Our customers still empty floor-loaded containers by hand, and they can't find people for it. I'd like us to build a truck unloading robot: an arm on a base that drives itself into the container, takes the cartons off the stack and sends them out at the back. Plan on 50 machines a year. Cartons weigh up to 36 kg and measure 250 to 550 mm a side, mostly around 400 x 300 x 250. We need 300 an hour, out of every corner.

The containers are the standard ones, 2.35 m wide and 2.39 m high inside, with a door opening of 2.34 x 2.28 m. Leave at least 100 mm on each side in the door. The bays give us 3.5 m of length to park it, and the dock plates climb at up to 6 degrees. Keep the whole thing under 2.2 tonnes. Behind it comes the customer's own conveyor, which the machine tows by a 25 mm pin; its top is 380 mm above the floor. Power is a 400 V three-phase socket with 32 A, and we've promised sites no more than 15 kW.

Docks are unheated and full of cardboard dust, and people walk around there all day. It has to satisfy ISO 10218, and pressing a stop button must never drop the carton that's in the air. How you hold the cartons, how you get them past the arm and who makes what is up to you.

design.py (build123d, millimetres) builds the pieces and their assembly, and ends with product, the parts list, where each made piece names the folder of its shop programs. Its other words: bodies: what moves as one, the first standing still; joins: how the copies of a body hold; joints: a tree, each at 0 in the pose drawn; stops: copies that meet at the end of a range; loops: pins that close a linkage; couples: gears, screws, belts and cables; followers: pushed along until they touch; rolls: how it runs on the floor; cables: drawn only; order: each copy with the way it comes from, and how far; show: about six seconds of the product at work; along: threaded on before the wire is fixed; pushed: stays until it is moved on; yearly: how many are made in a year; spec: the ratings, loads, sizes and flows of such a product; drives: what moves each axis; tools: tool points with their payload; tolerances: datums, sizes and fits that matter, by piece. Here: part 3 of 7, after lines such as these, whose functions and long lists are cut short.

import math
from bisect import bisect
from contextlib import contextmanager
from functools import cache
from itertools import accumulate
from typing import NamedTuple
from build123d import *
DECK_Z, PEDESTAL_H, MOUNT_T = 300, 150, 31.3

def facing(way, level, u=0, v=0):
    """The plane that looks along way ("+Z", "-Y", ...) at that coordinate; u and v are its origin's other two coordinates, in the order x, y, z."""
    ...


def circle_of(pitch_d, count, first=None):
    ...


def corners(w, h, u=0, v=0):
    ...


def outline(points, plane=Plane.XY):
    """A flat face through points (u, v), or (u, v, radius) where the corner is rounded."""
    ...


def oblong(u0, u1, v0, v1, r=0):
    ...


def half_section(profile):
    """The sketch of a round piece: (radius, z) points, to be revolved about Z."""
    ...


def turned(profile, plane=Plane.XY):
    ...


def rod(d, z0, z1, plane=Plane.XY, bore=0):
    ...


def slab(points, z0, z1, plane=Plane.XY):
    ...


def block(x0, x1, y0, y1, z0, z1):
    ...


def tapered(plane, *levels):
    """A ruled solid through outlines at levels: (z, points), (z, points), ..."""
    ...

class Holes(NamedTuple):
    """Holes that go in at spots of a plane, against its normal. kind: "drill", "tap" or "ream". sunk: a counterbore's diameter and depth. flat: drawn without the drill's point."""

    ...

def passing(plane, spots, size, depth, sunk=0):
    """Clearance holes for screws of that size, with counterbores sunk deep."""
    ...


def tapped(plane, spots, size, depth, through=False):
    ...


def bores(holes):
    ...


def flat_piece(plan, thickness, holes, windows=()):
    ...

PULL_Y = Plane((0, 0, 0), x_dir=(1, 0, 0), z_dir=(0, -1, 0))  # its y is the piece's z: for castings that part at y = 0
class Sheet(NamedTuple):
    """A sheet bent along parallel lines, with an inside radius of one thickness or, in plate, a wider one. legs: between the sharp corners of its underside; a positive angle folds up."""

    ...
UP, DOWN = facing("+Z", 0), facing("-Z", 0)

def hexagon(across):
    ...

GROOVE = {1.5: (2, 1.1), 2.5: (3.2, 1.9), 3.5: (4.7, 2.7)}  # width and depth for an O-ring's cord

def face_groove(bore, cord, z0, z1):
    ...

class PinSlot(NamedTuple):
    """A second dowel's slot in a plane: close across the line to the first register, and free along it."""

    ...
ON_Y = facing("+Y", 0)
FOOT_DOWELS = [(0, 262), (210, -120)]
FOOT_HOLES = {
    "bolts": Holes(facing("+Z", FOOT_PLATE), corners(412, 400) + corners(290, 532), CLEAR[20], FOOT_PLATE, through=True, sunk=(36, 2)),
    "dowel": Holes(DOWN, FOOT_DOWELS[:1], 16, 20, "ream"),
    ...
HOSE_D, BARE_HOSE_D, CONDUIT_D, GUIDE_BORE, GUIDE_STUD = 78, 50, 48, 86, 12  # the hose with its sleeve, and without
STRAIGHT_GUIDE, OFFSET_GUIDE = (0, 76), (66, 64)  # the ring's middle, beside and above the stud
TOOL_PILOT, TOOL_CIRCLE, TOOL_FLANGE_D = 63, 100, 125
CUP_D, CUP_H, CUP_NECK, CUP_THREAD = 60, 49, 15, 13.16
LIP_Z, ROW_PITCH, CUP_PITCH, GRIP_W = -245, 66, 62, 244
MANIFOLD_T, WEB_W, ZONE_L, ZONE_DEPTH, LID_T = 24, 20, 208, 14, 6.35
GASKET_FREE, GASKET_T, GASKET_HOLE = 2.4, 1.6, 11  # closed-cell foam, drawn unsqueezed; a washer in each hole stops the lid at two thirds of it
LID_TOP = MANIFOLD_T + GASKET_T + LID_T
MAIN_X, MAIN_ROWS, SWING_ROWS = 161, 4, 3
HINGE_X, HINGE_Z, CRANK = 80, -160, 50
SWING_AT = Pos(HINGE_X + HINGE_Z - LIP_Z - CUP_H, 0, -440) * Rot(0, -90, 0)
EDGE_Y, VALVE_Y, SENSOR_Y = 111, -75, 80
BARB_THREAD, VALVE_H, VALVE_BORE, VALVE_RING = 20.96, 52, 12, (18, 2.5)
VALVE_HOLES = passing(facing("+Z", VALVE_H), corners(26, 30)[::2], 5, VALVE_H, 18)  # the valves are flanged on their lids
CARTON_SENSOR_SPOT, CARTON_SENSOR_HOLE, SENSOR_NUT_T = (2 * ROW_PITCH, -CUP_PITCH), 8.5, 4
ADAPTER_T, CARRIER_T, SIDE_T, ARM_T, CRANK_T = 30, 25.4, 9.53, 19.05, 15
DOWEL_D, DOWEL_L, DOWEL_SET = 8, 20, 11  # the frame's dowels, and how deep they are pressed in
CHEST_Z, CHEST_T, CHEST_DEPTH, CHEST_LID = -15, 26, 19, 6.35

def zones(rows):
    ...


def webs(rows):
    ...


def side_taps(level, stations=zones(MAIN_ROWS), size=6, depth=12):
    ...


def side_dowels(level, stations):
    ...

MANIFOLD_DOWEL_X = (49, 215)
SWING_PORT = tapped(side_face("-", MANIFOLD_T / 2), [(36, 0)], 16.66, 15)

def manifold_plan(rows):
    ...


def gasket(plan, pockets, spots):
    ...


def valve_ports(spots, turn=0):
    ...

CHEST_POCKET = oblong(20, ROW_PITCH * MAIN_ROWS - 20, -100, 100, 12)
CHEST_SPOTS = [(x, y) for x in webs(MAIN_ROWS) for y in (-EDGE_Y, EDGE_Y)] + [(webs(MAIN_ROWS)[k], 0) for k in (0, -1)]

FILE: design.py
CHEST_HOLES = {"outlets": tapped(DOWN, [(x, -VALVE_Y) for x in zones(MAIN_ROWS)], BARB_THREAD, CHEST_T - CHEST_DEPTH, True),
               "lid": tapped(facing("+Z", CHEST_T), CHEST_SPOTS, 6, 14), **side_taps(8)}
AIR_VALVE_SPOT, AIR_VALVE_HOLES = (346, -158), passing(facing("+Z", 22), [(-20, 0), (20, 0)], 5, 22)
SPIGOT_BORE, SPIGOT_H, SPIGOT_RING, CUFF_Z = 42, 48, (48, 2.5), 16
SPIGOT = [(SPIGOT_BORE / 2, 0), (42, 0), (42, 8), (25, 8), (25, SPIGOT_H - 2), (24, SPIGOT_H), (SPIGOT_BORE / 2, SPIGOT_H)]
SPIGOT_HOLES = {"screws": passing(facing("+Z", 8), circle_of(70, 4), 5, 8)}
# The hose comes in over the gripper at 45 degrees, through its end clamp, on to the spigot on the inlet block's slope. The block is screwed on from inside the chest, within its O-ring.
INLET_BLOCK_AT = Pos(203, 5, CHEST_LID) * Rot(0, 0, 20)
INLET_L, INLET_W, INLET_H, INLET_R, INLET_BEVEL, INLET_LEAN = 80, 90, 104, 3, 64, 45
INLET_RISER, INLET_THROAT, INLET_THROAT_D, INLET_RING = 54, 30, 40, (65, 2.5)  # its two bores and its seal
INLET_SLOPE = Plane(Pos((INLET_BEVEL - INLET_L) / 2, 0, INLET_H - INLET_BEVEL / 2) * Rot(0, -INLET_LEAN, 0))
INLET_BLOCK_HOLES = {"lid": tapped(DOWN, circle_of(54, 4), 5, 12), "spigot": tapped(INLET_SLOPE, SPIGOT_HOLES["screws"].spots, 5, 10)}
END_CLAMP_S, CLAMP_POST_T, CLAMP_POST_FOOT = 68, 19.05, 12  # the clamp's middle lies so far from the slope
END_CLAMP_AT = INLET_SLOPE.location * Pos(-STRAIGHT_GUIDE[1], 0, END_CLAMP_S) * Rot(0, 90, 0)
CLAMP_POST_AT = facing("-Y", CLAMP_POST_T / 2).location
CLAMP_SEAT = Plane(CLAMP_POST_AT.inverse() * END_CLAMP_AT)
(SEAT_X0, SEAT_Z0, _), (SEAT_X1, SEAT_Z1, _) = (CLAMP_SEAT.from_local_coords((side * 19, 0, 0)) for side in (1, -1))
CLAMP_POST_PLAN = [(-186, 0), (SEAT_X0, 0), (SEAT_X0, SEAT_Z0, 3), (SEAT_X1, SEAT_Z1, 3), (-138, 66, 8), (-138, CLAMP_POST_FOOT, 4), (-186, CLAMP_POST_FOOT, 2)]
CLAMP_POST_HOLES = {"lid": passing(facing("+Y", CLAMP_POST_FOOT, 0, CLAMP_POST_T / 2), [(-176, 0), (-150, 0)], 6, CLAMP_POST_FOOT), "clamp": tapped(CLAMP_SEAT, [(0, 0)], 10, 15)}
# The swing plate's valve stands on the chest's lid, and feeds a level steel tube, from whose elbow a hose runs down past the hinge.
SWING_VALVE_SPOT, SWING_VALVE_TURN = (205, -82), 90
FEED_D, FEED_WALL, FEED_L, FEED_H, FEED_START, FEED_SOCKET = 32, 1.5, 210, 32, 22, 16  # its start from the valve's middle, and how deep it sits at each end
SWING_HOSE_D, TAIL_END = 44, 58
CHEST_LID_HOLES = {"screws": passing(facing("+Z", CHEST_LID), CHEST_SPOTS, 6, CHEST_LID), "inlet": Holes(Plane(INLET_BLOCK_AT), [(0, 0)], SPIGOT_BORE, CHEST_LID, through=True),
                   "inlet block": passing(Plane(INLET_BLOCK_AT), INLET_BLOCK_HOLES["lid"].spots, 5, CHEST_LID), "post": tapped(Plane(INLET_BLOCK_AT), CLAMP_POST_HOLES["lid"].spots, 6, CHEST_LID, True),
                   **valve_ports([SWING_VALVE_SPOT], SWING_VALVE_TURN)}


def make_vacuum_chest():
    with BuildPart() as chest:
        extrude(outline(manifold_plan(MAIN_ROWS)), CHEST_T)
        extrude(outline(CHEST_POCKET, Plane.XY.offset(CHEST_T)), -CHEST_DEPTH, mode=Mode.SUBTRACT)
        add(bores(CHEST_HOLES), mode=Mode.SUBTRACT)
    return chest.part


def make_chest_gasket():
    return gasket(manifold_plan(MAIN_ROWS), [CHEST_POCKET], CHEST_SPOTS)


def make_chest_lid():
    return flat_piece(manifold_plan(MAIN_ROWS), CHEST_LID, CHEST_LID_HOLES)


def make_inlet_block():
    with BuildPart() as inlet:
        with BuildSketch():
            RectangleRounded(INLET_L, INLET_W, INLET_R)
        extrude(amount=INLET_H)
        split(bisect_by=INLET_SLOPE, keep=Keep.BOTTOM)
        add([rod(SPIGOT_BORE, 0, INLET_RISER), rod(INLET_THROAT_D, -INLET_THROAT, 0, INLET_SLOPE), face_groove(*INLET_RING, 0, GROOVE[2.5][1]), *bores(INLET_BLOCK_HOLES)], mode=Mode.SUBTRACT)
    return inlet.part


def make_clamp_post():
    return flat_piece(CLAMP_POST_PLAN, CLAMP_POST_T, CLAMP_POST_HOLES)


def sleeve_ring(plane=Plane.XY):
    """A hinged ring that grips the sleeve's corrugations."""
    r = HOSE_D / 2
    return turned([(r, -16), (r + 15, -16), (r + 19, -12), (r + 19, 12), (r + 15, 16), (r, 16)], plane)


def make_hose_end_clamp():
    """Its stud points to -z, the hose runs along x, and its toggle catch stands on top."""
    middle = STRAIGHT_GUIDE[1]
    toggle = slab([(-12, middle + 50), (12, middle + 50), (12, middle + 64, 3), (22, middle + 76, 4), (6, middle + 106, 4), (-20, middle + 80, 4), (-12, middle + 64, 3)], -14, 14, PULL_Y)
    return sleeve_ring(facing("+X", 0, 0, middle)).fuse(rod(26, 0, 24), rod(10, -GUIDE_STUD, 0), toggle).clean()


def make_hose_wear_ring():
    return sleeve_ring().fuse(slab(oblong(HOSE_D / 2 + 10, HOSE_D / 2 + 28, -15, 15, 5), -14, 14)).clean()


def make_feed_tube():
    with BuildPart() as tube:
        with BuildSketch():
            Circle(FEED_D / 2)
            Circle(FEED_D / 2 - FEED_WALL, mode=Mode.SUBTRACT)
        extrude(amount=FEED_L)
    return tube.part


def with_hose_tail(body, tail):
    """A fitting's tail for the 32 mm hose, along that plane's normal."""
    outside = [(0, 0), (18, 0), (18, TAIL_END - 30), (FEED_D / 2, TAIL_END - 30), (FEED_D / 2, TAIL_END - 2), (FEED_D / 2 - 1, TAIL_END), (0, TAIL_END)]
    return body.fuse(turned(outside, tail)).cut(rod(26, 0, TAIL_END, tail))


def band_clamp(d, z, plane=Plane.XY):
    """A band 12 wide with its worm's housing, round a socket of that diameter."""
    return rod(d + 2, z, z + 12, plane, d - 2).fuse(plane * block(-8, 8, d / 2 - 1, d / 2 + 8, z, z + 12))


def make_feed_elbow():
    """The tube comes in from +z, and the tail points along +x."""
    body = with_hose_tail(turned([(0, -21), (21, -21, 9), (21, 2 * FEED_SOCKET), (0, 2 * FEED_SOCKET)]), facing("+X", 0)).fuse(Rot(0, 0, 120) * band_clamp(42, FEED_SOCKET + 3))
    return body.cut(rod(28, -15, FEED_SOCKET), rod(FEED_D, FEED_SOCKET, 2 * FEED_SOCKET)).clean()


# The hose ends on a banjo, which turns by about 30 degrees as the plate opens, so that the hose bends on no less than 135
BANJO_Z, BANJO_HALF, BANJO_STEM = 46, 22, 20


def make_swing_fitting():
    """The banjo's hollow stem; its thread points to -z."""
    low, high = BANJO_Z - BANJO_HALF - 0.1, BANJO_Z + BANJO_HALF + 0.1
    stem = turned([(0, -10), (SWING_PORT.d / 2, -10), (SWING_PORT.d / 2, 0), (12, 0), (12, low), (BANJO_STEM / 2 - 0.05, low), (BANJO_STEM / 2 - 0.05, high), (0, high)]).fuse(slab(hexagon(24), high, high + 6))
    return stem.cut(rod(VALVE_BORE, -10, BANJO_Z + 8), rod(10, -11, 11, facing("+X", 0, 0, BANJO_Z))).clean()


def make_swing_banjo():
    """Its tail points along +x."""
    barrel = turned([(0, -BANJO_HALF), (25, -BANJO_HALF, 5), (25, BANJO_HALF, 5), (0, BANJO_HALF)])
    return with_hose_tail(barrel, facing("+X", 0)).cut(rod(BANJO_STEM, -BANJO_HALF, BANJO_HALF), rod(32, -15, 15)).clean()


def make_hose_ferrule():
    """The hose's moulded end with its band clamp."""
    return rod(SWING_HOSE_D + 2, 0, 28, bore=FEED_D).fuse(band_clamp(SWING_HOSE_D + 2, 7)).clean()


def make_hose_spigot():
    with BuildPart() as spigot:
        revolve(half_section(SPIGOT), Axis.Z)
        add([face_groove(*SPIGOT_RING, 0, GROOVE[2.5][1]), *bores(SPIGOT_HOLES)], mode=Mode.SUBTRACT)
    return spigot.part


def make_hose_cuff():
    return rod(76, 0, 30, bore=50).fuse(block(30, 62, -10, 10, 4, 26)).clean()


def make_hose_barb():
    return slab(hexagon(24), 0, 7).fuse(rod(BARB_THREAD, -10, 0), rod(16, 7, 22)).cut(rod(12, -10, 22)).clean()


def zone_valve(port, d, reach):
    body = slab(oblong(-20, 20, -22, 22, 4), 0, VALVE_H).fuse(block(-15, 15, -44, -22, 12, 48), rod(d, 20, reach, port))
    return body.cut(rod(VALVE_BORE, 0, 39), rod(VALVE_BORE - 0.5, 0, reach, port), face_groove(*VALVE_RING, 0, GROOVE[2.5][1]), *VALVE_HOLES.solids()).clean()


def make_zone_valve():
    return zone_valve(facing("+Z", 32), 16, 40)


def make_swing_valve():
    port = facing("+Y", 0, 0, FEED_H)
    return zone_valve(port, FEED_D + 7, FEED_START + FEED_SOCKET).fuse(band_clamp(FEED_D + 7, FEED_START + 3, Plane(port.location * Rot(0, 0, 180)))).cut(rod(FEED_D, FEED_START, FEED_START + FEED_SOCKET, port)).clean()


def make_vacuum_sensor():
    return slab(hexagon(22), 0, 10).fuse(rod(CUP_THREAD, -9, 0), rod(20, 10, 40), rod(12, 40, 50)).clean()


SENSOR_BARREL = (-10, LID_TOP + 10)


def make_carton_sensor():
    """It looks down between four cups."""
    return rod(8, *SENSOR_BARREL).fuse(rod(6, 0, SENSOR_BARREL[1] + 6)).cut(rod(5, SENSOR_BARREL[0], SENSOR_BARREL[0] + 0.5)).clean()


def make_sensor_nut():
    return slab(hexagon(13), 0, SENSOR_NUT_T).cut(rod(8, 0, SENSOR_NUT_T))


def make_air_valve():
    return block(-36, 36, -18, 18, 0, 22).fuse(block(36, 66, -14, 14, 0, 34), *(rod(10, 22, 34, Plane((x, -10, 0))) for x in (-7, 7)), rod(10, 22, 34, Plane((0, 10, 0)))).cut(*AIR_VALVE_HOLES.solids()).clean()


# adapter, carrier plate and side plates
ADAPTER = [(20, -ADAPTER_T), (74, -ADAPTER_T), (75, 1 - ADAPTER_T), (75, -1), (74, 0), (TOOL_PILOT / 2 - 0.02, 0), (TOOL_PILOT / 2 - 0.02, 4), (TOOL_PILOT / 2 - 1, 5), (20, 5)]
ADAPTER_SLOT = PinSlot(UP, (0, -TOOL_CIRCLE / 2), (0, 0), 8, 9)
ADAPTER_HOLES = {"flange": passing(facing("-Z", -ADAPTER_T), circle_of(TOOL_CIRCLE, 6, 0), 8, ADAPTER_T, 12),
                 "carrier": tapped(facing("-Z", -ADAPTER_T), circle_of(128, 6), 8, 18), "dowels": Holes(facing("-Z", -ADAPTER_T), circle_of(128, 2, -15), DOWEL_D, DOWEL_SET + 1, "ream")}
CARRIER_HALF = [(-90, -62, 20), (20, -84, 30), (102, -GRIP_W / 2, 4), (218, -GRIP_W / 2, 4), (218, -94, 4), (168, -94, 10)]  # two horns reach past the first valve's hose
CARRIER_PLAN = [*CARRIER_HALF, *((x, -y, r) for x, y, r in CARRIER_HALF[::-1])]
CARRIER_X, CARRIER_DOWEL_X, CARRIER_TOP = (131, 151, 189), (115, 206), facing("+Z", CARRIER_T)
CARRIER_POCKETS, CARRIER_POCKET_DEPTH, CARRIER_WINDOW = [oblong(84, 156, -88, -8, 10), oblong(84, 156, 8, 88, 10)], 19, 80
CARRIER_DOWELS = [(u, -v) for u, v in ADAPTER_HOLES["dowels"].spots]
CARRIER_SLOT = PinSlot(CARRIER_TOP, CARRIER_DOWELS[1], CARRIER_DOWELS[0], DOWEL_D, 10)
CARRIER_EDGES = [(Vector(*CARRIER_PLAN[k][:2], CARRIER_T / 2), Vector(*CARRIER_PLAN[k + 1][:2], CARRIER_T / 2)) for k in (0, len(CARRIER_PLAN) - 2)]  # each has a row of threads for cable ties' mounts
CARRIER_HOLES = {"adapter": passing(CARRIER_TOP, circle_of(128, 6), 8, CARRIER_T), "window": Holes(CARRIER_TOP, [(0, 0)], CARRIER_WINDOW, CARRIER_T, through=True), "dowel": Holes(CARRIER_TOP, CARRIER_DOWELS[:1], DOWEL_D, 10, "ream"),
                 **side_taps(CARRIER_T / 2, CARRIER_X, 8, 18), **side_dowels(CARRIER_T / 2, CARRIER_DOWEL_X),
                 **{f"side row {n}": tapped(Plane((a + b) / 2, x_dir=b - a, z_dir=(b - a).cross(UP.z_dir)), [(-26, 0), (0, 0), (26, 0)], 6, 10) for n, (a, b) in enumerate(CARRIER_EDGES, 1)}}


def make_adapter():
    with BuildPart() as adapter:
        revolve(half_section(ADAPTER), Axis.Z)
        add([*bores(ADAPTER_HOLES), ADAPTER_SLOT.solid()], mode=Mode.SUBTRACT)
    return adapter.part


def make_carrier_plate():
    with BuildPart() as plate:
        extrude(outline(CARRIER_PLAN), CARRIER_T)
        for pocket in CARRIER_POCKETS:
            extrude(outline(pocket, CARRIER_TOP), -CARRIER_POCKET_DEPTH, mode=Mode.SUBTRACT)
        add([*bores(CARRIER_HOLES), CARRIER_SLOT.solid()], mode=Mode.SUBTRACT)
    return plate.part


# the hinge bushes are sold oversize, and take their size from an H7 bore
BUSH_BORE = 12  # shaft diameter
BUSH_OD = 14  # housing bore
BUSH_L = 9  # length in all, flange included

BUSH_FLANGE = 20  # flange diameter
BUSH_WALL = 1.0  # wall and flange thickness
BUSH_CH = 0.6  # length of the 20 degree lead-in outside
SIDE_FACE = facing("+Z", SIDE_T)
BOARD_AT, BOARD_L, BOARD_W, BOARD_R, BOARD_T, BOARD_LIFT = (222, -116), 110, 84, 2, 1.6, 8
TERMINAL_X, TERMINAL_Y, TERMINAL_PITCH, SUPPLY_X, SENSOR_X = BOARD_L / 2 - 10, BOARD_W / 2 - 10, 9, -32, (-18, -6, 6, 18, 30)
SWITCH_X = (-6, 6, 18)  # the plugs of the carton sensor and the cylinder's two switches
TERMINAL_Z = 3.4  # JST XH, side entry: the leads' height over the board
BOARD_SPOTS, BOX_SPOTS = corners(BOARD_L - 8, BOARD_W - 8), corners(108, BOARD_W + 38)
SIDE_PLAN = [(104, -26, 6), (138, -26, 8), (MAIN_X, 9, 6), (196, 9, 6), (208, 26, 6), (328, 26, 6), (342, 40, 6), (384, 40, 8), (425, -8, 10), (425, -194, 6), (MAIN_X, -194, 8), (140, HINGE_Z - 22, 8),
             (HINGE_X - 22, HINGE_Z - 22, 21), (HINGE_X - 22, HINGE_Z + 12, 21), (104, -96, 20)]
SIDE_WINDOWS = [oblong(300, 338, -130, -24, 10), [(350, -24, 8), (414, -24, 8), (414, -116, 6), (350, -88, 8)], [(350, -100, 5), (412, -128, 3), (350, -132, 5)],
                [(118, -70, 5), (146, -70, 5), (146, -128, 5), (118, -102, 5)], [(110, -112, 5), (146, -146, 5), (146, -168, 5), (108, -168, 5), (94, -132, 5)]]
SIDE_HOLES = {"carrier": passing(SIDE_FACE, [(x, -ADAPTER_T - CARRIER_T / 2) for x in CARRIER_X], 8, SIDE_T),
              "manifold": passing(SIDE_FACE, [(MAIN_X + x, LIP_Z + CUP_H + MANIFOLD_T / 2) for x in zones(MAIN_ROWS)], 6, SIDE_T),
              "chest": passing(SIDE_FACE, [(MAIN_X + x, CHEST_Z + 8) for x in zones(MAIN_ROWS)], 6, SIDE_T),
              "dowels": Holes(SIDE_FACE, [(x, -ADAPTER_T - CARRIER_T / 2) for x in CARRIER_DOWEL_X] + [(MAIN_X + x, LIP_Z + CUP_H + MANIFOLD_T / 2) for x in MANIFOLD_DOWEL_X], DOWEL_D, SIDE_T, "ream", True),
              "truss": tapped(SIDE_FACE, [(223, 15)], 6, SIDE_T, True), "air valve": tapped(facing("+Z", SIDE_T, *AIR_VALVE_SPOT), AIR_VALVE_HOLES.spots, 5, SIDE_T, True),
              "bush": Holes(SIDE_FACE, [(HINGE_X, HINGE_Z)], BUSH_OD, SIDE_T, "ream", True),
              "board": tapped(facing("+Z", SIDE_T, *BOARD_AT), BOARD_SPOTS, 3, SIDE_T, True), "box": tapped(facing("+Z", SIDE_T, *BOARD_AT), BOX_SPOTS, 4, SIDE_T, True)}
TRUSS_T, TRUSS_TOP = 6.35, (236, CHEST_Z + CHEST_T + GASKET_T + CHEST_LID + FEED_H)  # it holds the level tube's clip
TRUSS_FACE = facing("+Z", TRUSS_T)
TRUSS_HOLES = {"chest": passing(TRUSS_FACE, SIDE_HOLES["chest"].spots[:1], 6, TRUSS_T), "side": passing(TRUSS_FACE, SIDE_HOLES["truss"].spots, 6, TRUSS_T), "clip": passing(TRUSS_FACE, [TRUSS_TOP], 6, TRUSS_T)}
TUBE_CLIP_REACH, TUBE_CLIP_TAP = GRIP_W / 2 + SIDE_T + SWING_VALVE_SPOT[1], tapped(UP, [(0, 0)], 6, 12)


def make_side_plate():
    return flat_piece(SIDE_PLAN, SIDE_T, SIDE_HOLES, SIDE_WINDOWS)


TRUSS_PLAN = [(181, -17, 4), (211, -17, 4), (249, 28, 4), (247, 63, 4), (196, 63, 4)]
TRUSS_WINDOWS = [[(194, 16, 2), (225, 56, 2), (202, 56, 2)], [(200, 12, 1.5), (217, 26, 2), (238, 26, 2), (241, 40, 2), (222, 40, 2)]]


def make_tube_clip():
    """Its threaded foot lies on z = 0, and the tube runs along x under it."""
    axis = facing("+X", 0, 0, -TUBE_CLIP_REACH)
    ring = rod(FEED_D + 6, -8, 8, axis).fuse(rod(14, FEED_D / 2 - TUBE_CLIP_REACH, 0), slab(oblong(0, FEED_D / 2 + 12, -4, 4), -7, 7, axis))
    return ring.cut(rod(FEED_D, -9, 9, axis), *TUBE_CLIP_TAP.solids()).clean()


def make_hose_truss():
    return flat_piece(TRUSS_PLAN, TRUSS_T, TRUSS_HOLES, TRUSS_WINDOWS)


# the swing plate's arms and its cylinder
ARM_BACK = SWING_AT.position.X - LID_TOP
ARM_SCREW_Z = [SWING_AT.position.Z + x for x in webs(SWING_ROWS)[1:]]
CRANK_X, CRANK_Z = CRANK_PIN = HINGE_X - CRANK, HINGE_Z + CRANK
EYE_X, EYE_Z = CYLINDER_PIN = 392, -92
EYE_R, PIVOT_D, PIVOT_BUSH = 17, 16, (18, 15)  # the bush's outside and length
ARM_END, ARM_DEPTH, CRANK_DEPTH = min(ARM_SCREW_Z) - 12, 30, 60


def arm_screws(depth, thickness):
    return passing(facing("-X", ARM_BACK - depth, 0, thickness / 2), [(z, 0) for z in ARM_SCREW_Z], 6, depth)


def pivot_hole(spot):
    return Holes(facing("+Z", CRANK_T), [spot], PIVOT_BUSH[0], CRANK_T, "ream", True)


HINGE_ARM_HOLES = {"screws": arm_screws(ARM_DEPTH, ARM_T), "pin": tapped(facing("+Z", ARM_T), [(HINGE_X, HINGE_Z)], 10, ARM_T, True)}
CRANK_HOLES = {"screws": arm_screws(CRANK_DEPTH, CRANK_T), "pin": pivot_hole(CRANK_PIN)}
HINGE_ARM_PLAN = [(ARM_BACK - ARM_DEPTH, ARM_END, 4), (ARM_BACK, ARM_END), (ARM_BACK, -238), (HINGE_X + 18, HINGE_Z - 18, 20), (HINGE_X + 18, HINGE_Z + 18, 17), (ARM_BACK - ARM_DEPTH, HINGE_Z + 18, 17)]


def make_hinge_arm():
    return flat_piece(HINGE_ARM_PLAN, ARM_T, HINGE_ARM_HOLES)


CRANK_PLAN = [(ARM_BACK - CRANK_DEPTH, ARM_END, 4), (ARM_BACK, ARM_END), (ARM_BACK, -215, 20), (CRANK_X + EYE_R - 4, CRANK_Z + EYE_R, 14), (CRANK_X - EYE_R, CRANK_Z + EYE_R, 16), (CRANK_X - EYE_R, CRANK_Z - 20, 20), (ARM_BACK - CRANK_DEPTH, -232, 20)]


def make_crank_arm():
    return flat_piece(CRANK_PLAN, CRANK_T, CRANK_HOLES)


LUG_X = [MAIN_X + x for x in webs(MAIN_ROWS)[1:]]
LUG_Z, LUG_FOOT = LIP_Z + CUP_H + LID_TOP, 14
LUG_HOLES = {"screws": passing(facing("+Y", LUG_Z + LUG_FOOT, 0, CRANK_T / 2), [(x, 0) for x in LUG_X], 6, LUG_FOOT), "pin": pivot_hole(CYLINDER_PIN)}
LUG_PLAN = [(LUG_X[0] - 9, LUG_Z), (LUG_X[-1] + 7, LUG_Z), (LUG_X[-1] + 7, LUG_Z + LUG_FOOT), (EYE_X + EYE_R, LUG_Z + LUG_FOOT, 3), (EYE_X + EYE_R, EYE_Z + EYE_R, 16), (EYE_X - EYE_R, EYE_Z + EYE_R, 16),
            (EYE_X - EYE_R, LUG_Z + LUG_FOOT, 8), (LUG_X[0] - 9, LUG_Z + LUG_FOOT)]


def make_cylinder_lug():
    return flat_piece(LUG_PLAN, CRANK_T, LUG_HOLES)


def make_hinge_bush():
    lead = BUSH_CH * math.tan(math.radians(20))
    with BuildPart() as bush:
        with Locations((0, 0, BUSH_WALL - BUSH_L)):
            Cylinder(BUSH_OD / 2, BUSH_L, align=(Align.CENTER, Align.CENTER, Align.MIN))
        chamfer(bush.edges().filter_by(GeomType.CIRCLE).sort_by(Axis.Z)[0], BUSH_CH, lead, reference=bush.faces().filter_by(GeomType.CYLINDER)[0])
        Cylinder(BUSH_FLANGE / 2, BUSH_WALL, align=(Align.CENTER, Align.CENTER, Align.MIN))
        Cylinder(BUSH_BORE / 2, 3 * BUSH_L, mode=Mode.SUBTRACT)
        fillet(bush.edges().filter_by(GeomType.CIRCLE).group_by(Axis.Z)[-1].sort_by(SortBy.RADIUS)[0], 0.9 * BUSH_WALL)  # the bend
        with Locations((0, -BUSH_FLANGE / 2, 0)):
            Box(0.1 + 0.008 * BUSH_OD, BUSH_FLANGE, 3 * BUSH_L, mode=Mode.SUBTRACT)  # the joint
    return bush.part


# ISO 21287, 63 x 100, ordered with the rod of the next size (20, M16 x 1.5), at 7 bar. The plate takes the whole stroke, so the piston runs into a cushion at both ends: 91 N m hold it open and 114 N m shut.
# A throttle in each port meters the exhaust to 160 mm/s, which leaves 0.8 J for the cushions, and a switch reports each end.
PIN_SPAN = math.dist(CRANK_PIN, CYLINDER_PIN)
OPEN = round(math.dist((HINGE_X + CRANK, HINGE_Z + CRANK), CYLINDER_PIN) - PIN_SPAN, 2)
BORE, STROKE, ROD_D, PISTON_L, BARREL_W, BARREL_Z, CAP_Z = 63, 100, 20, 20, 75, (32, 181), 44
CLEVIS_W, CLEVIS_GAP, CLEVIS_L = 32, 16.2, 64  # ISO 8140
PORT_Y, PORTS_Z, PORT_D = 54, (40, 172), 10
SWITCH_Y, SWITCH_L, SWITCHES_Z = -16, 26, (CAP_Z + PISTON_L / 2, CAP_Z + PISTON_L / 2 + STROKE)
SWITCH_SLOT = [(BARREL_W / 2 - deep, SWITCH_Y + side * half) for side in (1, -1) for deep, half in ((0, 2.5), (1, 2.5), (1, 3.2), (4.5, 3.2))[::side]]


def clevis(z0, z1, throat):
    """A fork about a pin at the origin."""
    fork = slab(oblong(-16, 16, z0, z1, 12), 0.1 - CLEVIS_W / 2, CLEVIS_W / 2 - 0.1, PULL_Y)
    return fork.cut(block(-20, 20, -CLEVIS_GAP / 2, CLEVIS_GAP / 2, -throat, throat), rod(PIVOT_D, -20, 20, ON_Y))


def make_cylinder_barrel():
    """The rear clevis at the origin; the rod leaves toward +z. The cushions lie in the caps"""
    h = BARREL_W / 2
    barrel = slab(oblong(-h, h, -h, h, 9), BARREL_Z[0] - 10, BARREL_Z[1]).fuse(clevis(-16, BARREL_Z[0] + 4, BARREL_Z[0] - 10))
    ports = [rod(PORT_D, h - 5, h, facing("+Y", 0, 0, z)) for z in PORTS_Z]
    return barrel.cut(rod(BORE, CAP_Z, CAP_Z + PISTON_L + STROKE), rod(ROD_D + 0.1, CAP_Z, BARREL_Z[1]), slab(SWITCH_SLOT, BARREL_Z[0] - 10, BARREL_Z[1]), *ports).clean()


def make_cylinder_throttle():
    """A banjo with a pilot-operated check valve and a throttle screw."""
    h = BARREL_W / 2
    return rod(16, h, PORT_Y + 8, ON_Y).fuse(rod(PORT_D, h - 5, h, ON_Y), rod(4, h, PORT_Y + 14, ON_Y), rod(9, PORT_Y + 12, PORT_Y + 16, ON_Y), rod(10, 0, 16, facing("+X", 0, PORT_Y))).clean()


def make_cylinder_switch():
    return slab(SWITCH_SLOT, -SWITCH_L / 2, SWITCH_L / 2).fuse(block(BARREL_W / 2, BARREL_W / 2 + 5, SWITCH_Y - 2.5, SWITCH_Y + 2.5, -SWITCH_L / 2, SWITCH_L / 2)).clean()


def make_piston_rod():
    z, neck = CAP_Z + STROKE, PIN_SPAN - CLEVIS_L
    return turned([(0, z), (BORE / 2 - 0.05, z), (BORE / 2 - 0.05, z + PISTON_L), (ROD_D / 2, z + PISTON_L), (ROD_D / 2, neck), (8, neck), (8, neck + 26), (0, neck + 26)])


def make_rod_clevis():
    """Its pin at the origin, its shank toward -z."""
    return clevis(-48, 19, 32).fuse(rod(26, -CLEVIS_L, -44)).cut(rod(16, -CLEVIS_L, -32)).clean()


# the valve board and its cover
def make_valve_board():
    with BuildPart() as board:
        with BuildSketch():
            RectangleRounded(BOARD_L, BOARD_W, BOARD_R)
            with Locations(*BOARD_SPOTS):
                Circle(1.6, mode=Mode.SUBTRACT)
        extrude(amount=BOARD_T)
    return board.part


def make_board_standoff():
    return slab(hexagon(5.5), 0, BOARD_LIFT).fuse(rod(3, -6, 0)).cut(rod(3, 2, BOARD_LIFT)).clean()


BOX_H, BOX_WALL, BOX_EAR = 36, 2.5, 5
BOX_X, BOX_Y, COMB_H, COMB_Z = BOARD_L / 2 + 9, BOARD_W / 2 + 9, 26, BOARD_LIFT + BOARD_T + TERMINAL_Z
VALVE_COMB = 31, [(TERMINAL_PITCH * (2.5 - k), 5) for k in range(6)]  # half its width, and the places and sizes of its leads
SUPPLY_COMB = 40, [(SUPPLY_X, 7), *((x, 5) for x in SENSOR_X)]
SWITCH_COMB = 26, [(x, 4) for x in SWITCH_X]
BOX_HOLES = {"screws": passing(facing("+Z", BOX_EAR), BOX_SPOTS, 4, BOX_EAR)}


def make_board_cover():
    l, w = BOX_X, BOX_Y
    with BuildPart() as cover:
        extrude(outline(oblong(-l - BOX_WALL, l + BOX_WALL, -w - BOX_WALL, w + BOX_WALL, 5)), BOX_H)
        for x, y in BOX_SPOTS:
            extrude(outline(oblong(x - 7, x + 7, *sorted((math.copysign(w, y), y + math.copysign(6, y))), 2)), BOX_EAR)
        extrude(outline(oblong(-l, l, -w, w, 3)), BOX_H - BOX_WALL, mode=Mode.SUBTRACT)
        add([block(l - 1, l + 5, -VALVE_COMB[0], VALVE_COMB[0], -1, COMB_H), block(-SUPPLY_COMB[0], SUPPLY_COMB[0], w - 1, w + 5, -1, COMB_H),
             block(-SWITCH_COMB[0], SWITCH_COMB[0], -w - 5, 1 - w, -1, COMB_H)], mode=Mode.SUBTRACT)  # the grommets sit here
        add(bores(BOX_HOLES), mode=Mode.SUBTRACT)
    return cover.part


def lead_grommet(half, leads):
    """It slides into a notch of the cover's wall, which lies over z = 0."""
    lips = [block(-half - 2, half + 2, 0, COMB_H + 2, z, z + 2) for z in (-2, BOX_WALL)]
    return block(-half, half, 0, COMB_H, 0, BOX_WALL).fuse(*lips).cut(*(rod(d, -3, 6, Plane((u, COMB_Z, 0))) for u, d in leads)).clean()


def make_carton():
    return block(0, 410, -150, 150, -258, 0).cut(block(4, 406, -146, 146, -254, -4))


# ---------------------------------------------------------------- chassis
DECK_T, TUBE, TUBE_WALL, TUBE_R = 7.94, 100, 6, 10
FRAME_Z = DECK_Z - DECK_T - TUBE / 2
REAR_Y, FRONT_Y, SIDE_FRONT_Y = -2460, 330, -60
RAIL_X = (-560, 350, 1110)
LEFT_CROSS_Y, RIGHT_CROSS_Y = (270, -100, -510, -1400, -2250), (-120, -1250, -2400)
PEDESTAL_L, PEDESTAL_X = 640, 175
PUMP_X, PUMP_Y, BEARER_L, BEARER_X = 105, -1030, 720, 165
PAD_T, PAD_L, PAD_W = 15.88, 200, 76
PAD_Z = FRAME_Z - TUBE / 2 - PAD_T


def box_tube(length, h=TUBE, holes=None):
    """Along y, about its middle."""
    with BuildPart() as tube:
        with BuildSketch(Plane.XZ):
            RectangleRounded(TUBE, h, TUBE_R)
            RectangleRounded(TUBE - 2 * TUBE_WALL, h - 2 * TUBE_WALL, TUBE_R - TUBE_WALL, mode=Mode.SUBTRACT)
        extrude(amount=length / 2, both=True)
        if holes:
            add(bores(holes), mode=Mode.SUBTRACT)
    return tube.part


JACK_Y, JACK_HOLE, TUBE_BOTTOM = (170, -1730), 50, facing("-Z", -TUBE / 2)


def rail_holes(front):
    """The jacks' tubes stand up through rails and decks."""
    return {"jacks": Holes(TUBE_BOTTOM, [(0, (front + REAR_Y) / 2 - y) for y in JACK_Y if y < front], JACK_HOLE, TUBE, through=True)}


JACKS = {"left": (0, 0), "right": (1, 0), "left rear": (0, 1), "right rear": (2, 1)}  # rail and row
CROSS_TUBE_HOLES = {"clip": tapped(TUBE_BOTTOM, [(0, 0)], 6, TUBE_WALL, True)}


def make_long_rail():
    return box_tube(FRONT_Y - REAR_Y, holes=rail_holes(FRONT_Y))


def make_short_rail():
    return box_tube(SIDE_FRONT_Y - REAR_Y, holes=rail_holes(SIDE_FRONT_Y))


def make_left_cross_tube():
    return box_tube(RAIL_X[1] - RAIL_X[0] - TUBE, holes=CROSS_TUBE_HOLES)


def make_right_cross_tube():
    return box_tube(RAIL_X[2] - RAIL_X[1] - TUBE, holes=CROSS_TUBE_HOLES)


# two safety laser scanners stand across opposite corners, so that each looks along one side and one end, at 150 mm; an ear of the deck roofs and guards each
SCANNER_PLATE_T, SCANNER_PLATE_PLAN, SCANNER_PLUG, EAR_W, EAR_OUT = 6.35, oblong(-TUBE / 2, TUBE / 2, -110, TUBE / 2, 4), (0, -63), 120, 126
SCANNER_PLATES_AT = [Pos(x, y, FRAME_Z) * Rot(0, 0, turn) * facing("-Y", 0).location for x, y, turn in ((RAIL_X[0] - TUBE / 2, FRONT_Y, 225), (RAIL_X[2] + TUBE / 2, REAR_Y, 45))]
SCANNER_HOLES = passing(facing("+Z", 5), [(side * u, v) for u, v in ((32, 12), (42, -92)) for side in (1, -1)], 5, 5)
SCANNER_PLATE_HOLES = {"scanner": tapped(facing("+Z", SCANNER_PLATE_T), SCANNER_HOLES.spots, 5, SCANNER_PLATE_T, True), "plug": Holes(facing("+Z", SCANNER_PLATE_T), [SCANNER_PLUG], 20, SCANNER_PLATE_T, through=True)}


def make_scanner_plate():
    return flat_piece(SCANNER_PLATE_PLAN, SCANNER_PLATE_T, SCANNER_PLATE_HOLES)


def scanner_ear(at, end_y, side_x):
    """A deck's outline from its end, round the scanner, to its side."""
    a, b = ((at * Pos(u, 0, EAR_OUT)).position for u in (-EAR_W / 2, EAR_W / 2))
    return [(a.X + a.Y - end_y, end_y, 10), (a.X, a.Y, 10), (b.X, b.Y, 10), (side_x, b.X + b.Y - side_x, 10)]


def make_safety_scanner():
    window = turned([(0, 70), (36, 70), (30, 107, 3), (0, 107)], facing("-Y", 0, 0, 64))
    return slab(oblong(-49, 49, -104, 22, 6), 0, 5).fuse(slab(oblong(-50, 50, -75, 0, 8), 0, 110), window).cut(*SCANNER_HOLES.solids()).clean()


# at the rear, one lug takes the pin of the conveyor that follows, and one the supply cable's grip
TOW_T, TOW_PLAN = 12.7, [(-50, 0), (-28, -110, 26), (28, -110, 26), (50, 0)]
TOW_HOLES = {"pin": Holes(facing("+Z", TOW_T), [(0, -78)], 26, TOW_T, through=True)}


def make_tow_lug():
    return flat_piece(TOW_PLAN, TOW_T, TOW_HOLES)


def make_pedestal_tube():
    return box_tube(PEDESTAL_L, PEDESTAL_H)


BEARER_HOLES = {"pump": passing(facing("+Z", TUBE / 2), [(0, -330), (0, 330)], 10, TUBE_WALL)}


def make_pump_bearer():
    return box_tube(BEARER_L, holes=BEARER_HOLES)


PAD_HOLES = {"screws": tapped(facing("+Z", PAD_T), corners(48, 160), 10, PAD_T, True), "jack": Holes(facing("+Z", PAD_T), [(0, 0)], JACK_HOLE, PAD_T, through=True)}


PAD_PLAN = oblong(-PAD_W / 2, PAD_W / 2, -PAD_L / 2, PAD_L / 2, 8)


def make_running_gear_pad():
    return flat_piece(PAD_PLAN, PAD_T, PAD_HOLES)


MOUNT_PLAN, MOUNT_BORE = oblong(-248, 248, -308, 308, 20), 170
MOUNT_HOLES = {"bolts": tapped(facing("+Z", MOUNT_T), FOOT_HOLES["bolts"].spots, 20, MOUNT_T, True), "dowels": Holes(facing("+Z", MOUNT_T), [(u, -v) for u, v in FOOT_DOWELS], 16, 19, "ream", flat=True),
               "cables": Holes(facing("+Z", MOUNT_T), [(0, 0)], MOUNT_BORE, MOUNT_T, through=True)}


def make_mounting_plate():
    return flat_piece(MOUNT_PLAN, MOUNT_T, MOUNT_HOLES)


# running gear; each unit hangs under a pad, which is z = 0
WHEEL_D, WHEEL_Y, WHEEL_IN, CASTOR_D, CASTOR_TRAIL, CASTOR_Y = 250, -300, 100, 125, 45, -2250
JACK_CLEAR, JACK_STROKE, JACK_SOLE = 70, 150, 10  # drawn in, the feet pass a ramp of 7 degrees; let out, they reach 80 under the wheels, where that ramp asks 58
JACK_TOP = JACK_STROKE - 18
UNIT_FLANGE = 10
UNIT_HOLES = passing(facing("-Z", -UNIT_FLANGE), PAD_HOLES["screws"].spots, 10, UNIT_FLANGE)
AXLE_Z = WHEEL_D / 2 - PAD_Z


def unit_flange():
    return slab(oblong(-PAD_W / 2, PAD_W / 2, -PAD_L / 2, PAD_L / 2, 8), -UNIT_FLANGE, 0).cut(*UNIT_HOLES.solids())


WHEEL_PLUG = (64, 270, AXLE_Z)  # it looks inward


def make_wheel_drive():
    axle, along = facing("+X", 0, 0, AXLE_Z), facing("+Y", 0, 0, AXLE_Z)
    case = slab(oblong(-66, 66, AXLE_Z - 50, -UNIT_FLANGE + 1, 8), -48, 48, facing("+X", 0))
    motor = [rod(28, 66, 104, along), slab(oblong(-50, 50, -50, 50, 14), 104, 300, along), rod(20, 0, WHEEL_PLUG[0], facing("+X", 0, *WHEEL_PLUG[1:]))]
    return unit_flange().fuse(case, *motor).cut(rod(45.1, -40, 50, axle), rod(70.2, -30.1, 30.1, axle)).clean()


def make_drive_wheel():
    r, a, b = WHEEL_D / 2, WHEEL_IN - 40, WHEEL_IN + 40
    return turned([(0, -38), (22.5, -38), (22.5, -30), (35, -30), (35, 30), (22.5, 30), (22.5, a), (45, a), (45, a + 28), (95, a + 28), (100, a), (r, a, 6), (r, b, 6), (100, b), (95, b - 28), (45, b - 28), (45, b), (0, b)])


def make_castor_plate():
    return unit_flange().fuse(rod(60, -20, -UNIT_FLANGE), rod(24, -30, -20), rod(40, -35, -30)).clean()


def make_castor_fork():
    z = CASTOR_D / 2 - PAD_Z
    cheek = [(-40, -20.1), (40, -20.1), (-CASTOR_TRAIL + 22, z - 18, 12), (-CASTOR_TRAIL - 20, z - 18, 12), (-CASTOR_TRAIL - 20, z + 20)]
    fork = slab(cheek, -34, 34, facing("+X", 0)).cut(block(-27, 27, -90, 90, -200, -42))
    return fork.fuse(rod(20, -30, 30, facing("+X", 0, -CASTOR_TRAIL, z))).cut(rod(24.1, -30, -20), rod(40.2, -35.1, -29.9)).clean()


def make_castor_wheel():
    return turned([(10.05, -26.8), (20, -26.8), (22, -25), (CASTOR_D / 2, -25, 5), (CASTOR_D / 2, 25, 5), (22, 25), (20, 26.8), (10.05, 26.8)])


JACK_FOOT = JACK_CLEAR + JACK_SOLE - PAD_Z


def make_jack_case():
    case = unit_flange().fuse(rod(76, JACK_FOOT + 14, -UNIT_FLANGE), rod(JACK_HOLE - 2, 0, JACK_TOP + 8), rod(56, 30, 150, facing("+X", 0, 0, -44)))
    return case.cut(rod(32.1, JACK_FOOT, 0), rod(38.1, JACK_TOP - 20 - JACK_STROKE, JACK_TOP)).clean()


def make_jack_ram():
    return turned([(0, JACK_TOP), (19, JACK_TOP), (19, JACK_TOP - 20), (16, JACK_TOP - 20), (16, JACK_FOOT + 12), (48, JACK_FOOT + 8), (48, JACK_FOOT), (0, JACK_FOOT)])


def make_jack_sole():
    return rod(96, JACK_FOOT - JACK_SOLE, JACK_FOOT)


# ---------------------------------------------------------------- conveyor
ROLLER_D, ROLLER_L, ROLLER_PITCH, ROLLERS, ZONE_ROLLERS = 50, 605, 76.2, 33, 11
ROLLER_X, ROLLER_Z, FIRST_ROLLER_Y = 555, 355, -25
GROOVES, BELT_D, BELT_R = (515, 548), 5, 22
CHANNEL = Sheet(2.66, (55, 85, 34), (90, 90))
CHANNEL_END, WEB_GAP, AXLE, AXLE_OUT, STUB = 28, 4, 11, 10, 18  # the axles stand AXLE_OUT beyond the webs, and the motor rollers' threaded stubs STUB
CHANNEL_L = ROLLER_PITCH * (ROLLERS - 1) + 2 * CHANNEL_END
CHANNEL_Y = FIRST_ROLLER_Y + CHANNEL_END - CHANNEL_L / 2
ROLLER_Y = [FIRST_ROLLER_Y - ROLLER_PITCH * k for k in range(ROLLERS)]
MOTOR_ROLLERS = range(ZONE_ROLLERS // 2, ROLLERS, ZONE_ROLLERS)
EYES_Y = [ROLLER_Y[k] + ROLLER_PITCH / 2 for k in range(ZONE_ROLLERS - 1, ROLLERS, ZONE_ROLLERS)]
EYE_HOLES = passing(facing("+Z", 4), [(0, -22), (0, 22)], 4, 4)
CROSSING_Y, CROSSING_Z = ROLLER_Y[ROLLERS // 2] - ROLLER_PITCH / 2, DECK_Z + 22  # where leads cross under the rollers
LEFT_CHANNEL_AT = Pos(ROLLER_X - WEB_GAP - CHANNEL.legs[0], CHANNEL_Y, DECK_Z)
RIGHT_CHANNEL_AT = Pos(ROLLER_X + ROLLER_L + WEB_GAP + CHANNEL.legs[0], CHANNEL_Y, DECK_Z) * Rot(0, 0, 180)
CHANNEL_FEET = passing(CHANNEL.top(0), [(11, y) for y in (-1070, -380, 380, 1070)], 6, CHANNEL.t)
GUARD_SCREW_Y = {"front": (-60, -340, -620), "rear": (-780, -1190, -1600)}
STOP_Y, BUMPER_Y, WEB_MIDDLE = -242.5, -62, CHANNEL.x(1, 42)
STOP_SPOTS, BUMPER_SPOTS = [(20, -27), (-20, 27)], [(-24, -45), (-24, 45)]  # their nuts lie between and under the rollers
FOOT_ROOM = CHANNEL_FEET._replace(d=8)  # under washers, so that the channels can be set parallel


def web_holes(ys, z, d, side=1):
    return Holes(CHANNEL.top(1), [(CHANNEL.x(1, z - DECK_Z), side * (y - CHANNEL_Y)) for y in ys], d, CHANNEL.t, through=True)


def axle_ends(y):
    """The axles that end under a piece at y on the right web, in its coordinates."""
    return [(ROLLER_Z - DECK_Z - 42, y - axle) for axle in ROLLER_Y if abs(y - axle) < 0.6 * ROLLER_PITCH]


LEFT_CHANNEL_HOLES = {"feet": FOOT_ROOM, "guards": passing(CHANNEL.top(2), [(CHANNEL.x(2, 18), y - CHANNEL_Y) for ys in GUARD_SCREW_Y.values() for y in ys], 5, CHANNEL.t),
                      "motor rollers": web_holes([ROLLER_Y[k] for k in MOTOR_ROLLERS], ROLLER_Z, 12.3), "leads": web_holes([CROSSING_Y], CROSSING_Z, 20)}
RIGHT_CHANNEL_HOLES = {"feet": FOOT_ROOM, "stop": passing(CHANNEL.top(1), [(WEB_MIDDLE + u, CHANNEL_Y - STOP_Y + v) for u, v in STOP_SPOTS], 4, CHANNEL.t),
                       "bumper": passing(CHANNEL.top(1), [(WEB_MIDDLE + u, CHANNEL_Y - BUMPER_Y + v) for u, v in BUMPER_SPOTS], 5, CHANNEL.t),
                       "eyes": passing(CHANNEL.top(2), [(CHANNEL.x(2, 20), CHANNEL_Y - y + v) for y in EYES_Y for _, v in EYE_HOLES.spots], 4, CHANNEL.t), "leads": web_holes([CROSSING_Y], CROSSING_Z, 20, -1)}


def channel_flat(without=()):
    z = CHANNEL.x(1, ROLLER_Z - DECK_Z)
    seats = [outline([(z + u, y - CHANNEL_Y + v) for u, v in hexagon(AXLE + 0.3)]) for k, y in enumerate(ROLLER_Y) if k not in without]
    return outline(oblong(0, CHANNEL.width, -CHANNEL_L / 2, CHANNEL_L / 2, 5)).cut(*seats).face()


def make_photo_eye():
    """It looks toward -x."""
    return slab(oblong(-12, 12, -14, 14, 3), 0, 36).fuse(slab(oblong(-8, 8, -29, 29, 4), 0, 4)).cut(*EYE_HOLES.solids(), rod(14, 11, 13, facing("-X", 0, 0, 24))).clean()


def bent_piece(sheet, flat, holes):
    with BuildPart() as piece:
        add(sheet.folded(flat))
        add(bores(holes), mode=Mode.SUBTRACT)
    return piece.part


def make_left_channel():
    return bent_piece(CHANNEL, channel_flat(MOTOR_ROLLERS), LEFT_CHANNEL_HOLES)


def make_right_channel():
    return bent_piece(CHANNEL, channel_flat(), RIGHT_CHANNEL_HOLES)


@cache
def make_roller_tube():
    r, end = ROLLER_D / 2, ROLLER_L
    grooves = [p for z in GROOVES for p in ((r, z - 5), (BELT_R - BELT_D / 2, z - 1.5), (BELT_R - BELT_D / 2, z + 1.5), (r, z + 5))]
    return turned([(7.05, 0), (r - 2, 0), (r, 2), *grooves, (r, end - 2), (r - 2, end), (7.05, end), (7.05, end - 18), (18, end - 18), (18, GROOVES[0] - 12), (r - 1.5, GROOVES[0] - 12), (r - 1.5, 18), (7.05, 18)])


@cache
def make_roller_axle():
    out = WEB_GAP + CHANNEL.t + AXLE_OUT
    collars = [rod(18, z, z + WEB_GAP - 0.4) for z in (0.2 - WEB_GAP, ROLLER_L + 0.2)]
    return slab(hexagon(AXLE), -out, ROLLER_L + out).fuse(rod(14, -1, 20), rod(14, ROLLER_L - 20, ROLLER_L + 1), *collars).clean()


STUB_END = -WEB_GAP - CHANNEL.t - STUB


def make_roller_motor():
    """A nut on its stub clamps the web against the collar, and takes the motor's reaction."""
    return make_roller_axle().cut(rod(20, -40, -1)).fuse(rod(45.5, 40, 300), rod(18, -WEB_GAP, -0.2), rod(12, STUB_END, -WEB_GAP)).clean()


@cache
def make_round_belt():
    half = Solid.make_torus(BELT_R, BELT_D / 2) & block(-40, 0, -40, 40, -9, 9)
    strands = [rod(BELT_D, 0, ROLLER_PITCH, facing("+X", 0, y)) for y in (-BELT_R, BELT_R)]
    return half.fuse(*strands, Pos(ROLLER_PITCH, 0, 0) * Rot(0, 0, 180) * half).clean()


STOP_H, STOP_FLOOR, STOP_TRAVEL = 53, 8, 5
STOP_HOLES = passing(facing("+Z", STOP_H), STOP_SPOTS, 4, STOP_H, STOP_H - STOP_FLOOR)


def make_stop_box():
    return slab(oblong(-34, 34, -34, 34, 6), 0, STOP_H).cut(*STOP_HOLES.solids(), rod(22.2, 40, STOP_H), rod(26.2, 38 - STOP_TRAVEL, 42))


def make_reset_box():
    return slab(oblong(-34, 34, -34, 34, 6), 0, STOP_H).cut(*STOP_HOLES.solids()).fuse(rod(30, STOP_H, STOP_H + 8), rod(22, STOP_H, STOP_H + 11)).clean()


STOP_PAD_T, STOP_PAD_PLAN = 12.7, oblong(-34, 34, -34, 34, 6)  # it lifts the conveyor's stop box over an axle's end
STOP_PAD_HOLES = {"screws": passing(facing("+Z", STOP_PAD_T), STOP_SPOTS, 4, STOP_PAD_T), "axle": Holes(facing("+Z", STOP_PAD_T), axle_ends(STOP_Y), 20, STOP_PAD_T, through=True)}


def make_stop_box_pad():
    return flat_piece(STOP_PAD_PLAN, STOP_PAD_T, STOP_PAD_HOLES)


def make_stop_button():
    return turned([(0, 38), (13, 38), (13, 42), (11, 42), (11, STOP_H + STOP_TRAVEL), (15, STOP_H + STOP_TRAVEL), (15, 73), (20, 75), (20, 88, 4), (0, 92)])


BUMPER_OUT, BUMPER_FLOOR, BUMPER_SLEEVE = 88, 9, 8  # hollow rubber; the screws are drawn down on steel sleeves
BUMPER_HOLES = {"screws": Holes(facing("+Z", BUMPER_OUT), BUMPER_SPOTS, BUMPER_SLEEVE, BUMPER_OUT, through=True, sunk=(15.5, BUMPER_OUT - BUMPER_FLOOR))}


def bumper_hollow():
    """It is open to the channel, takes the axles' ends, and keeps clear of the screws' wells"""
    plan = lambda top, rear, slim: [(top, rear, 4), (top, 61 - slim, 4), (slim - 11, 61 - slim, 4), (slim - 11, 31 - slim, 4), (slim - 24, 31 - slim, 4), (slim - 24, slim - 31, 4), (slim - 11, slim - 31, 4), (slim - 11, rear, 4)]
    return tapered(UP, (0, plan(22, -61, 0)), (52, plan(21, -60, 1)), (BUMPER_OUT - 14, plan(7, -49, 1.5)))


def make_bumper_sleeve():
    return turned([(2.9, -BUMPER_FLOOR), (BUMPER_SLEEVE / 2, -BUMPER_FLOOR), (BUMPER_SLEEVE / 2, 0), (7.5, 0), (7.5, 1), (2.9, 1)])


def make_corner_bumper():
    with BuildPart() as bumper:
        add(tapered(Plane.XY, (0, oblong(-38, 35, -75, 75, 6)), (56, oblong(-37, 34, -74, 74, 6)), (BUMPER_OUT, oblong(-36, 14, -58, 73, 6))))
        add(bores(BUMPER_HOLES), mode=Mode.SUBTRACT)
        add(bumper_hollow(), mode=Mode.SUBTRACT)
    return bumper.part


GUARD = Sheet(3.04, (38, 254), (54,))
GUARD_AT = Pos(ROLLER_X - WEB_GAP - 3, 0, DECK_Z + CHANNEL.legs[1]) * Rot(0, 0, 180)
GUARD_SEAM, GUARD_END = 700, 1690
GUARD_HOLES = {which: {"screws": passing(GUARD.top(0), [(15, -y) for y in ys], 5, GUARD.t)} for which, ys in GUARD_SCREW_Y.items()}
STAY_FROM, STAY_SCREWS, STAY_Y, STAY_W = 95, (130, 190), -320, 30  # up the guard's slope
GUARD_HOLES["front"]["stay"] = passing(GUARD.top(1), [(GUARD.x(1, up), -STAY_Y) for up in STAY_SCREWS], 5, GUARD.t)
# the stay behind those two screws stands on the deck
GUARD_SLOPE = math.radians(GUARD.angles[0])
STAY = Sheet(GUARD.t, (36, CHANNEL.legs[1] + STAY_FROM * math.sin(GUARD_SLOPE) - GUARD.t / math.cos(GUARD_SLOPE), 115), (90, GUARD.angles[0] - 90))
STAY_AT = GUARD_AT * Pos(GUARD.legs[0] + STAY_FROM * math.cos(GUARD_SLOPE) - STAY.legs[0], -STAY_Y, -CHANNEL.legs[1])
STAY_HOLES = {"foot": passing(STAY.top(0), [(14, 0)], 6, STAY.t), "guard": passing(STAY.top(2), [(STAY.x(2, up - STAY_FROM + STAY.t * math.tan(GUARD_SLOPE)), 0) for up in STAY_SCREWS], 5, STAY.t)}


def stay_flat():
    return outline(oblong(0, STAY.width, -STAY_W / 2, STAY_W / 2, 6))


def make_guard_stay():
    return bent_piece(STAY, stay_flat(), STAY_HOLES)


def guard_flat(which):
    if which == "rear":
        return outline(oblong(0, GUARD.width, GUARD_SEAM + 4, GUARD_END, 6))
    return outline([(0, -15, 6), (GUARD.x(1, 16), -15), (GUARD.x(1, 76), -40, 30), (GUARD.x(1, 148), -108, 15), (GUARD.width, 118, 15), (GUARD.width, GUARD_SEAM, 6), (0, GUARD_SEAM, 6)])


def make_front_guard():
    return bent_piece(GUARD, guard_flat("front"), GUARD_HOLES["front"])


def make_rear_guard():
    return bent_piece(GUARD, guard_flat("rear"), GUARD_HOLES["rear"])


# ---------------------------------------------------------------- vacuum pump: its foot's middle is the origin
PUMP_Z, PUMP_W, PUMP_L, PUMP_H = DECK_Z + TUBE, 480, 580, 465
PUMP_AT = Pos(PUMP_X, PUMP_Y, PUMP_Z)
PUMP_MOTOR = facing("-Y", -PUMP_L / 2, -50, 300)
PUMP_INLET, PIPE_Z, PIPE_D, PIPE_THREAD, PIPE_L, PIPE_TURN = (21, 118), 578, 60.3, 59.6, 350, 195
PUMP_FEET = passing(facing("+Z", 12), corners(2 * BEARER_X, 660), 10, 12)


def make_pump_shroud():
    def shell(inset):
        w, h, l = PUMP_W / 2 - inset, PUMP_H - inset, PUMP_L / 2 - inset
        body = slab([(-w, 12 - inset), (w, 12 - inset), (w, h - 48, 28 - inset), (105, h, 150), (-105, h, 150), (-w, h - 48, 28 - inset)], -l, l, PULL_Y)
        return body.fillet(18 - inset, [e for e in body.edges() if abs(abs(e.center().Y) - l) < 0.01 and e.bounding_box().size.Y < 0.01 and e.center().Z > 20])

    side = facing("+X", PUMP_W / 2)
    louvres = [slab(oblong(-270, -205, z - 12, z + 12, 8), -9, 1, side) for z in range(390, 100, -38)]
    slots = [slab(oblong(x - w, x + w, -250, -190, 6), PUMP_H - 60, PUMP_H + 1) for x, w in ((-150, 6), (-112, 6), (20, 9), (62, 7), (112, 15), (168, 15))]
    openings = [slab(oblong(-100, -20, 215, 330, 38), -9, 1, side), rod(34, -9, 1, facing("+X", PUMP_W / 2, 245, 385)), slab(oblong(172, 175, 14, 420), -1.2, 1, side), rod(284, -30, 5, PUMP_MOTOR),
                slab(oblong(-60, 55, 400, 452, 8), PUMP_L / 2 - 9, PUMP_L / 2 + 1, PULL_Y), *(rod(d, PUMP_H - 9, PUMP_H + 1, Plane((x, y, 0))) for x, y, d in ((*PUMP_INLET, 108), (3, 48, 44), (-71, -41, 50)))]
    return shell(0).cut(shell(4), *louvres, *slots, *openings).fuse(rod(12, 0, 4, facing("+X", PUMP_W / 2, 153, 350))).clean()


def make_pump_stage():
    """Base, claw chamber with gearbox, inlet flange and relief valve."""
    base = slab(oblong(-PUMP_W / 2, PUMP_W / 2, -PUMP_L / 2, PUMP_L / 2), 0, 12).fuse(*(slab(oblong(x - 30, x + 30, -352, 352, 8), 0, 12) for x in (-BEARER_X, BEARER_X)))
    chamber = slab(oblong(-200, 170, 150, 420, 110), -200, 150, PULL_Y).fuse(block(-150, 130, -130, 180, 12, 200), rod(240, -145, -12, PUMP_MOTOR), rod(56, 160, 214, facing("+X", 0, -60, 275)))
    inlet = turned([(0, 400), (40, 400), (40, PUMP_H - 4), (52, PUMP_H - 4), (52, PUMP_H + 10), (40, PUMP_H + 16), (38, PUMP_H + 42), (0, PUMP_H + 42)], Plane((*PUMP_INLET, 0)))
    relief = turned([(0, 400), (15, 400), (15, PUMP_H + 22), (22, PUMP_H + 24), (22, PUMP_H + 36), (0, PUMP_H + 38)], Plane((3, 48, 0)))
    return base.fuse(chamber, inlet, relief, rod(40, 400, PUMP_H - 2, Plane((-71, -41, 0)))).cut(rod(PIPE_THREAD, 380, PUMP_H + 42, Plane((*PUMP_INLET, 0))), *PUMP_FEET.solids()).clean()


def make_pump_eye():
    return Solid.make_torus(26, 9, Plane((0, 0, 40), z_dir=(0, 1, 0))).fuse(rod(34, 0, 12)).clean()


def make_pump_motor():
    fins = [Rot(0, 0, a) * block(90, 118, -2.5, 2.5, 60, 290) for a in range(0, 360, 12) if not 60 < a < 120]
    bolts = [rod(20, 22, 32, Plane((x, y, 0))) for x, y in circle_of(240, 4)]
    case = turned([(0, -12), (138, -12), (138, 22), (104, 24), (98, 50), (98, 290), (120, 290), (120, 380, 30), (0, 380)])
    return case.fuse(*fins, *bolts, slab(oblong(-58, 58, 80, 176, 8), 40, 170)).clean()


ELBOW_BEND, ELBOW_LEG = 42, PIPE_Z - PUMP_H - 42


def make_pipe_elbow():
    """Its spigot goes down into the inlet; its socket looks along +x from the origin."""
    bend = Solid.revolve(Face(Wire.make_circle(33, Plane((0, 0, -ELBOW_BEND))), [Wire.make_circle(26, Plane((0, 0, -ELBOW_BEND)))]), 90, Axis((ELBOW_BEND, 0, -ELBOW_BEND), (0, 1, 0)))
    leg = turned([(26, -ELBOW_BEND), (33, -ELBOW_BEND), (33, -ELBOW_LEG), (PIPE_THREAD / 2, -ELBOW_LEG), (PIPE_THREAD / 2, -ELBOW_LEG - 20), (26, -ELBOW_LEG - 20)])
    socket = turned([(26, ELBOW_BEND), (33, ELBOW_BEND), (37, ELBOW_BEND + 12), (37, ELBOW_BEND + 24), (PIPE_THREAD / 2, ELBOW_BEND + 24), (PIPE_THREAD / 2, ELBOW_BEND + 2), (26, ELBOW_BEND + 2)], facing("+X", 0))
    return bend.fuse(leg, socket).clean()


PIPE_BORE, PIPE_NOSE = 52.5, 26


def make_inlet_pipe():
    r, t = PIPE_D / 2, PIPE_THREAD / 2  # G2 at both ends
    with BuildPart() as pipe:
        revolve(half_section([(PIPE_BORE / 2, 0), (t - 1.5, 0), (t, 1.5), (t, PIPE_NOSE), (r, PIPE_NOSE + 0.35), (r, PIPE_L - PIPE_NOSE - 0.35), (t, PIPE_L - PIPE_NOSE), (t, PIPE_L - 1.5), (t - 1.5, PIPE_L), (PIPE_BORE / 2, PIPE_L)]), Axis.Z)
    return pipe.part


FILTER_PORT, FILTER_DROP = 105, 200

def make_inlet_filter():
    can = turned([(0, 45), (92, 40, 12), (92, -30), (86, -34), (86, -160, 20), (25, -165), (25, -FILTER_DROP), (0, -FILTER_DROP)])
    room = turned([(0, 38), (82, 34), (82, -150), (21, -156), (21, -FILTER_DROP), (0, -FILTER_DROP)])
    return can.fuse(rod(76, 60, FILTER_PORT, facing("-X", 0))).cut(room, rod(PIPE_THREAD, FILTER_PORT - 22, FILTER_PORT, facing("-X", 0)), rod(50, 0, FILTER_PORT, facing("-X", 0))).clean()


def make_filter_cuff():
    return rod(62, 0, 60, bore=BARE_HOSE_D)


# under the arm the hose stands on a swivel on the first axis, so that it turns with the turret and is never twisted
SWIVEL_AT, SWIVEL_FEET = Pos(0, 0, DECK_Z), passing(facing("+Z", 5), [(-46, 0), (46, 0)], 6, 5)
SWIVEL_Z, SWIVEL_REACH, SWIVEL_NECK, SWIVEL_TOP = 30, 80, 90, 130


def make_swivel_elbow():
    inlet = facing("-Y", 0, 0, SWIVEL_Z)
    body = rod(68, 0, SWIVEL_NECK).fuse(slab(oblong(-56, 56, -16, 16, 8), 0, 5), rod(54, 0, SWIVEL_REACH, inlet))
    return body.cut(rod(46, 6, SWIVEL_NECK), rod(SPIGOT_BORE, 0, SWIVEL_REACH, inlet), rod(52.1, SWIVEL_NECK - 28.1, SWIVEL_NECK), rod(60.2, SWIVEL_NECK - 16.1, SWIVEL_NECK - 7.9), *SWIVEL_FEET.solids()).clean()


def make_swivel_spigot():
    return rod(52, SWIVEL_NECK - 28, SWIVEL_TOP, bore=SPIGOT_BORE).fuse(rod(60, SWIVEL_NECK - 16, SWIVEL_NECK - 8, bore=SPIGOT_BORE)).clean()


COMPRESSOR_AT = Pos(-305, -715, DECK_Z)
COMPRESSOR_FEET = passing(facing("+Z", 5), corners(356, 110), 6, 5)
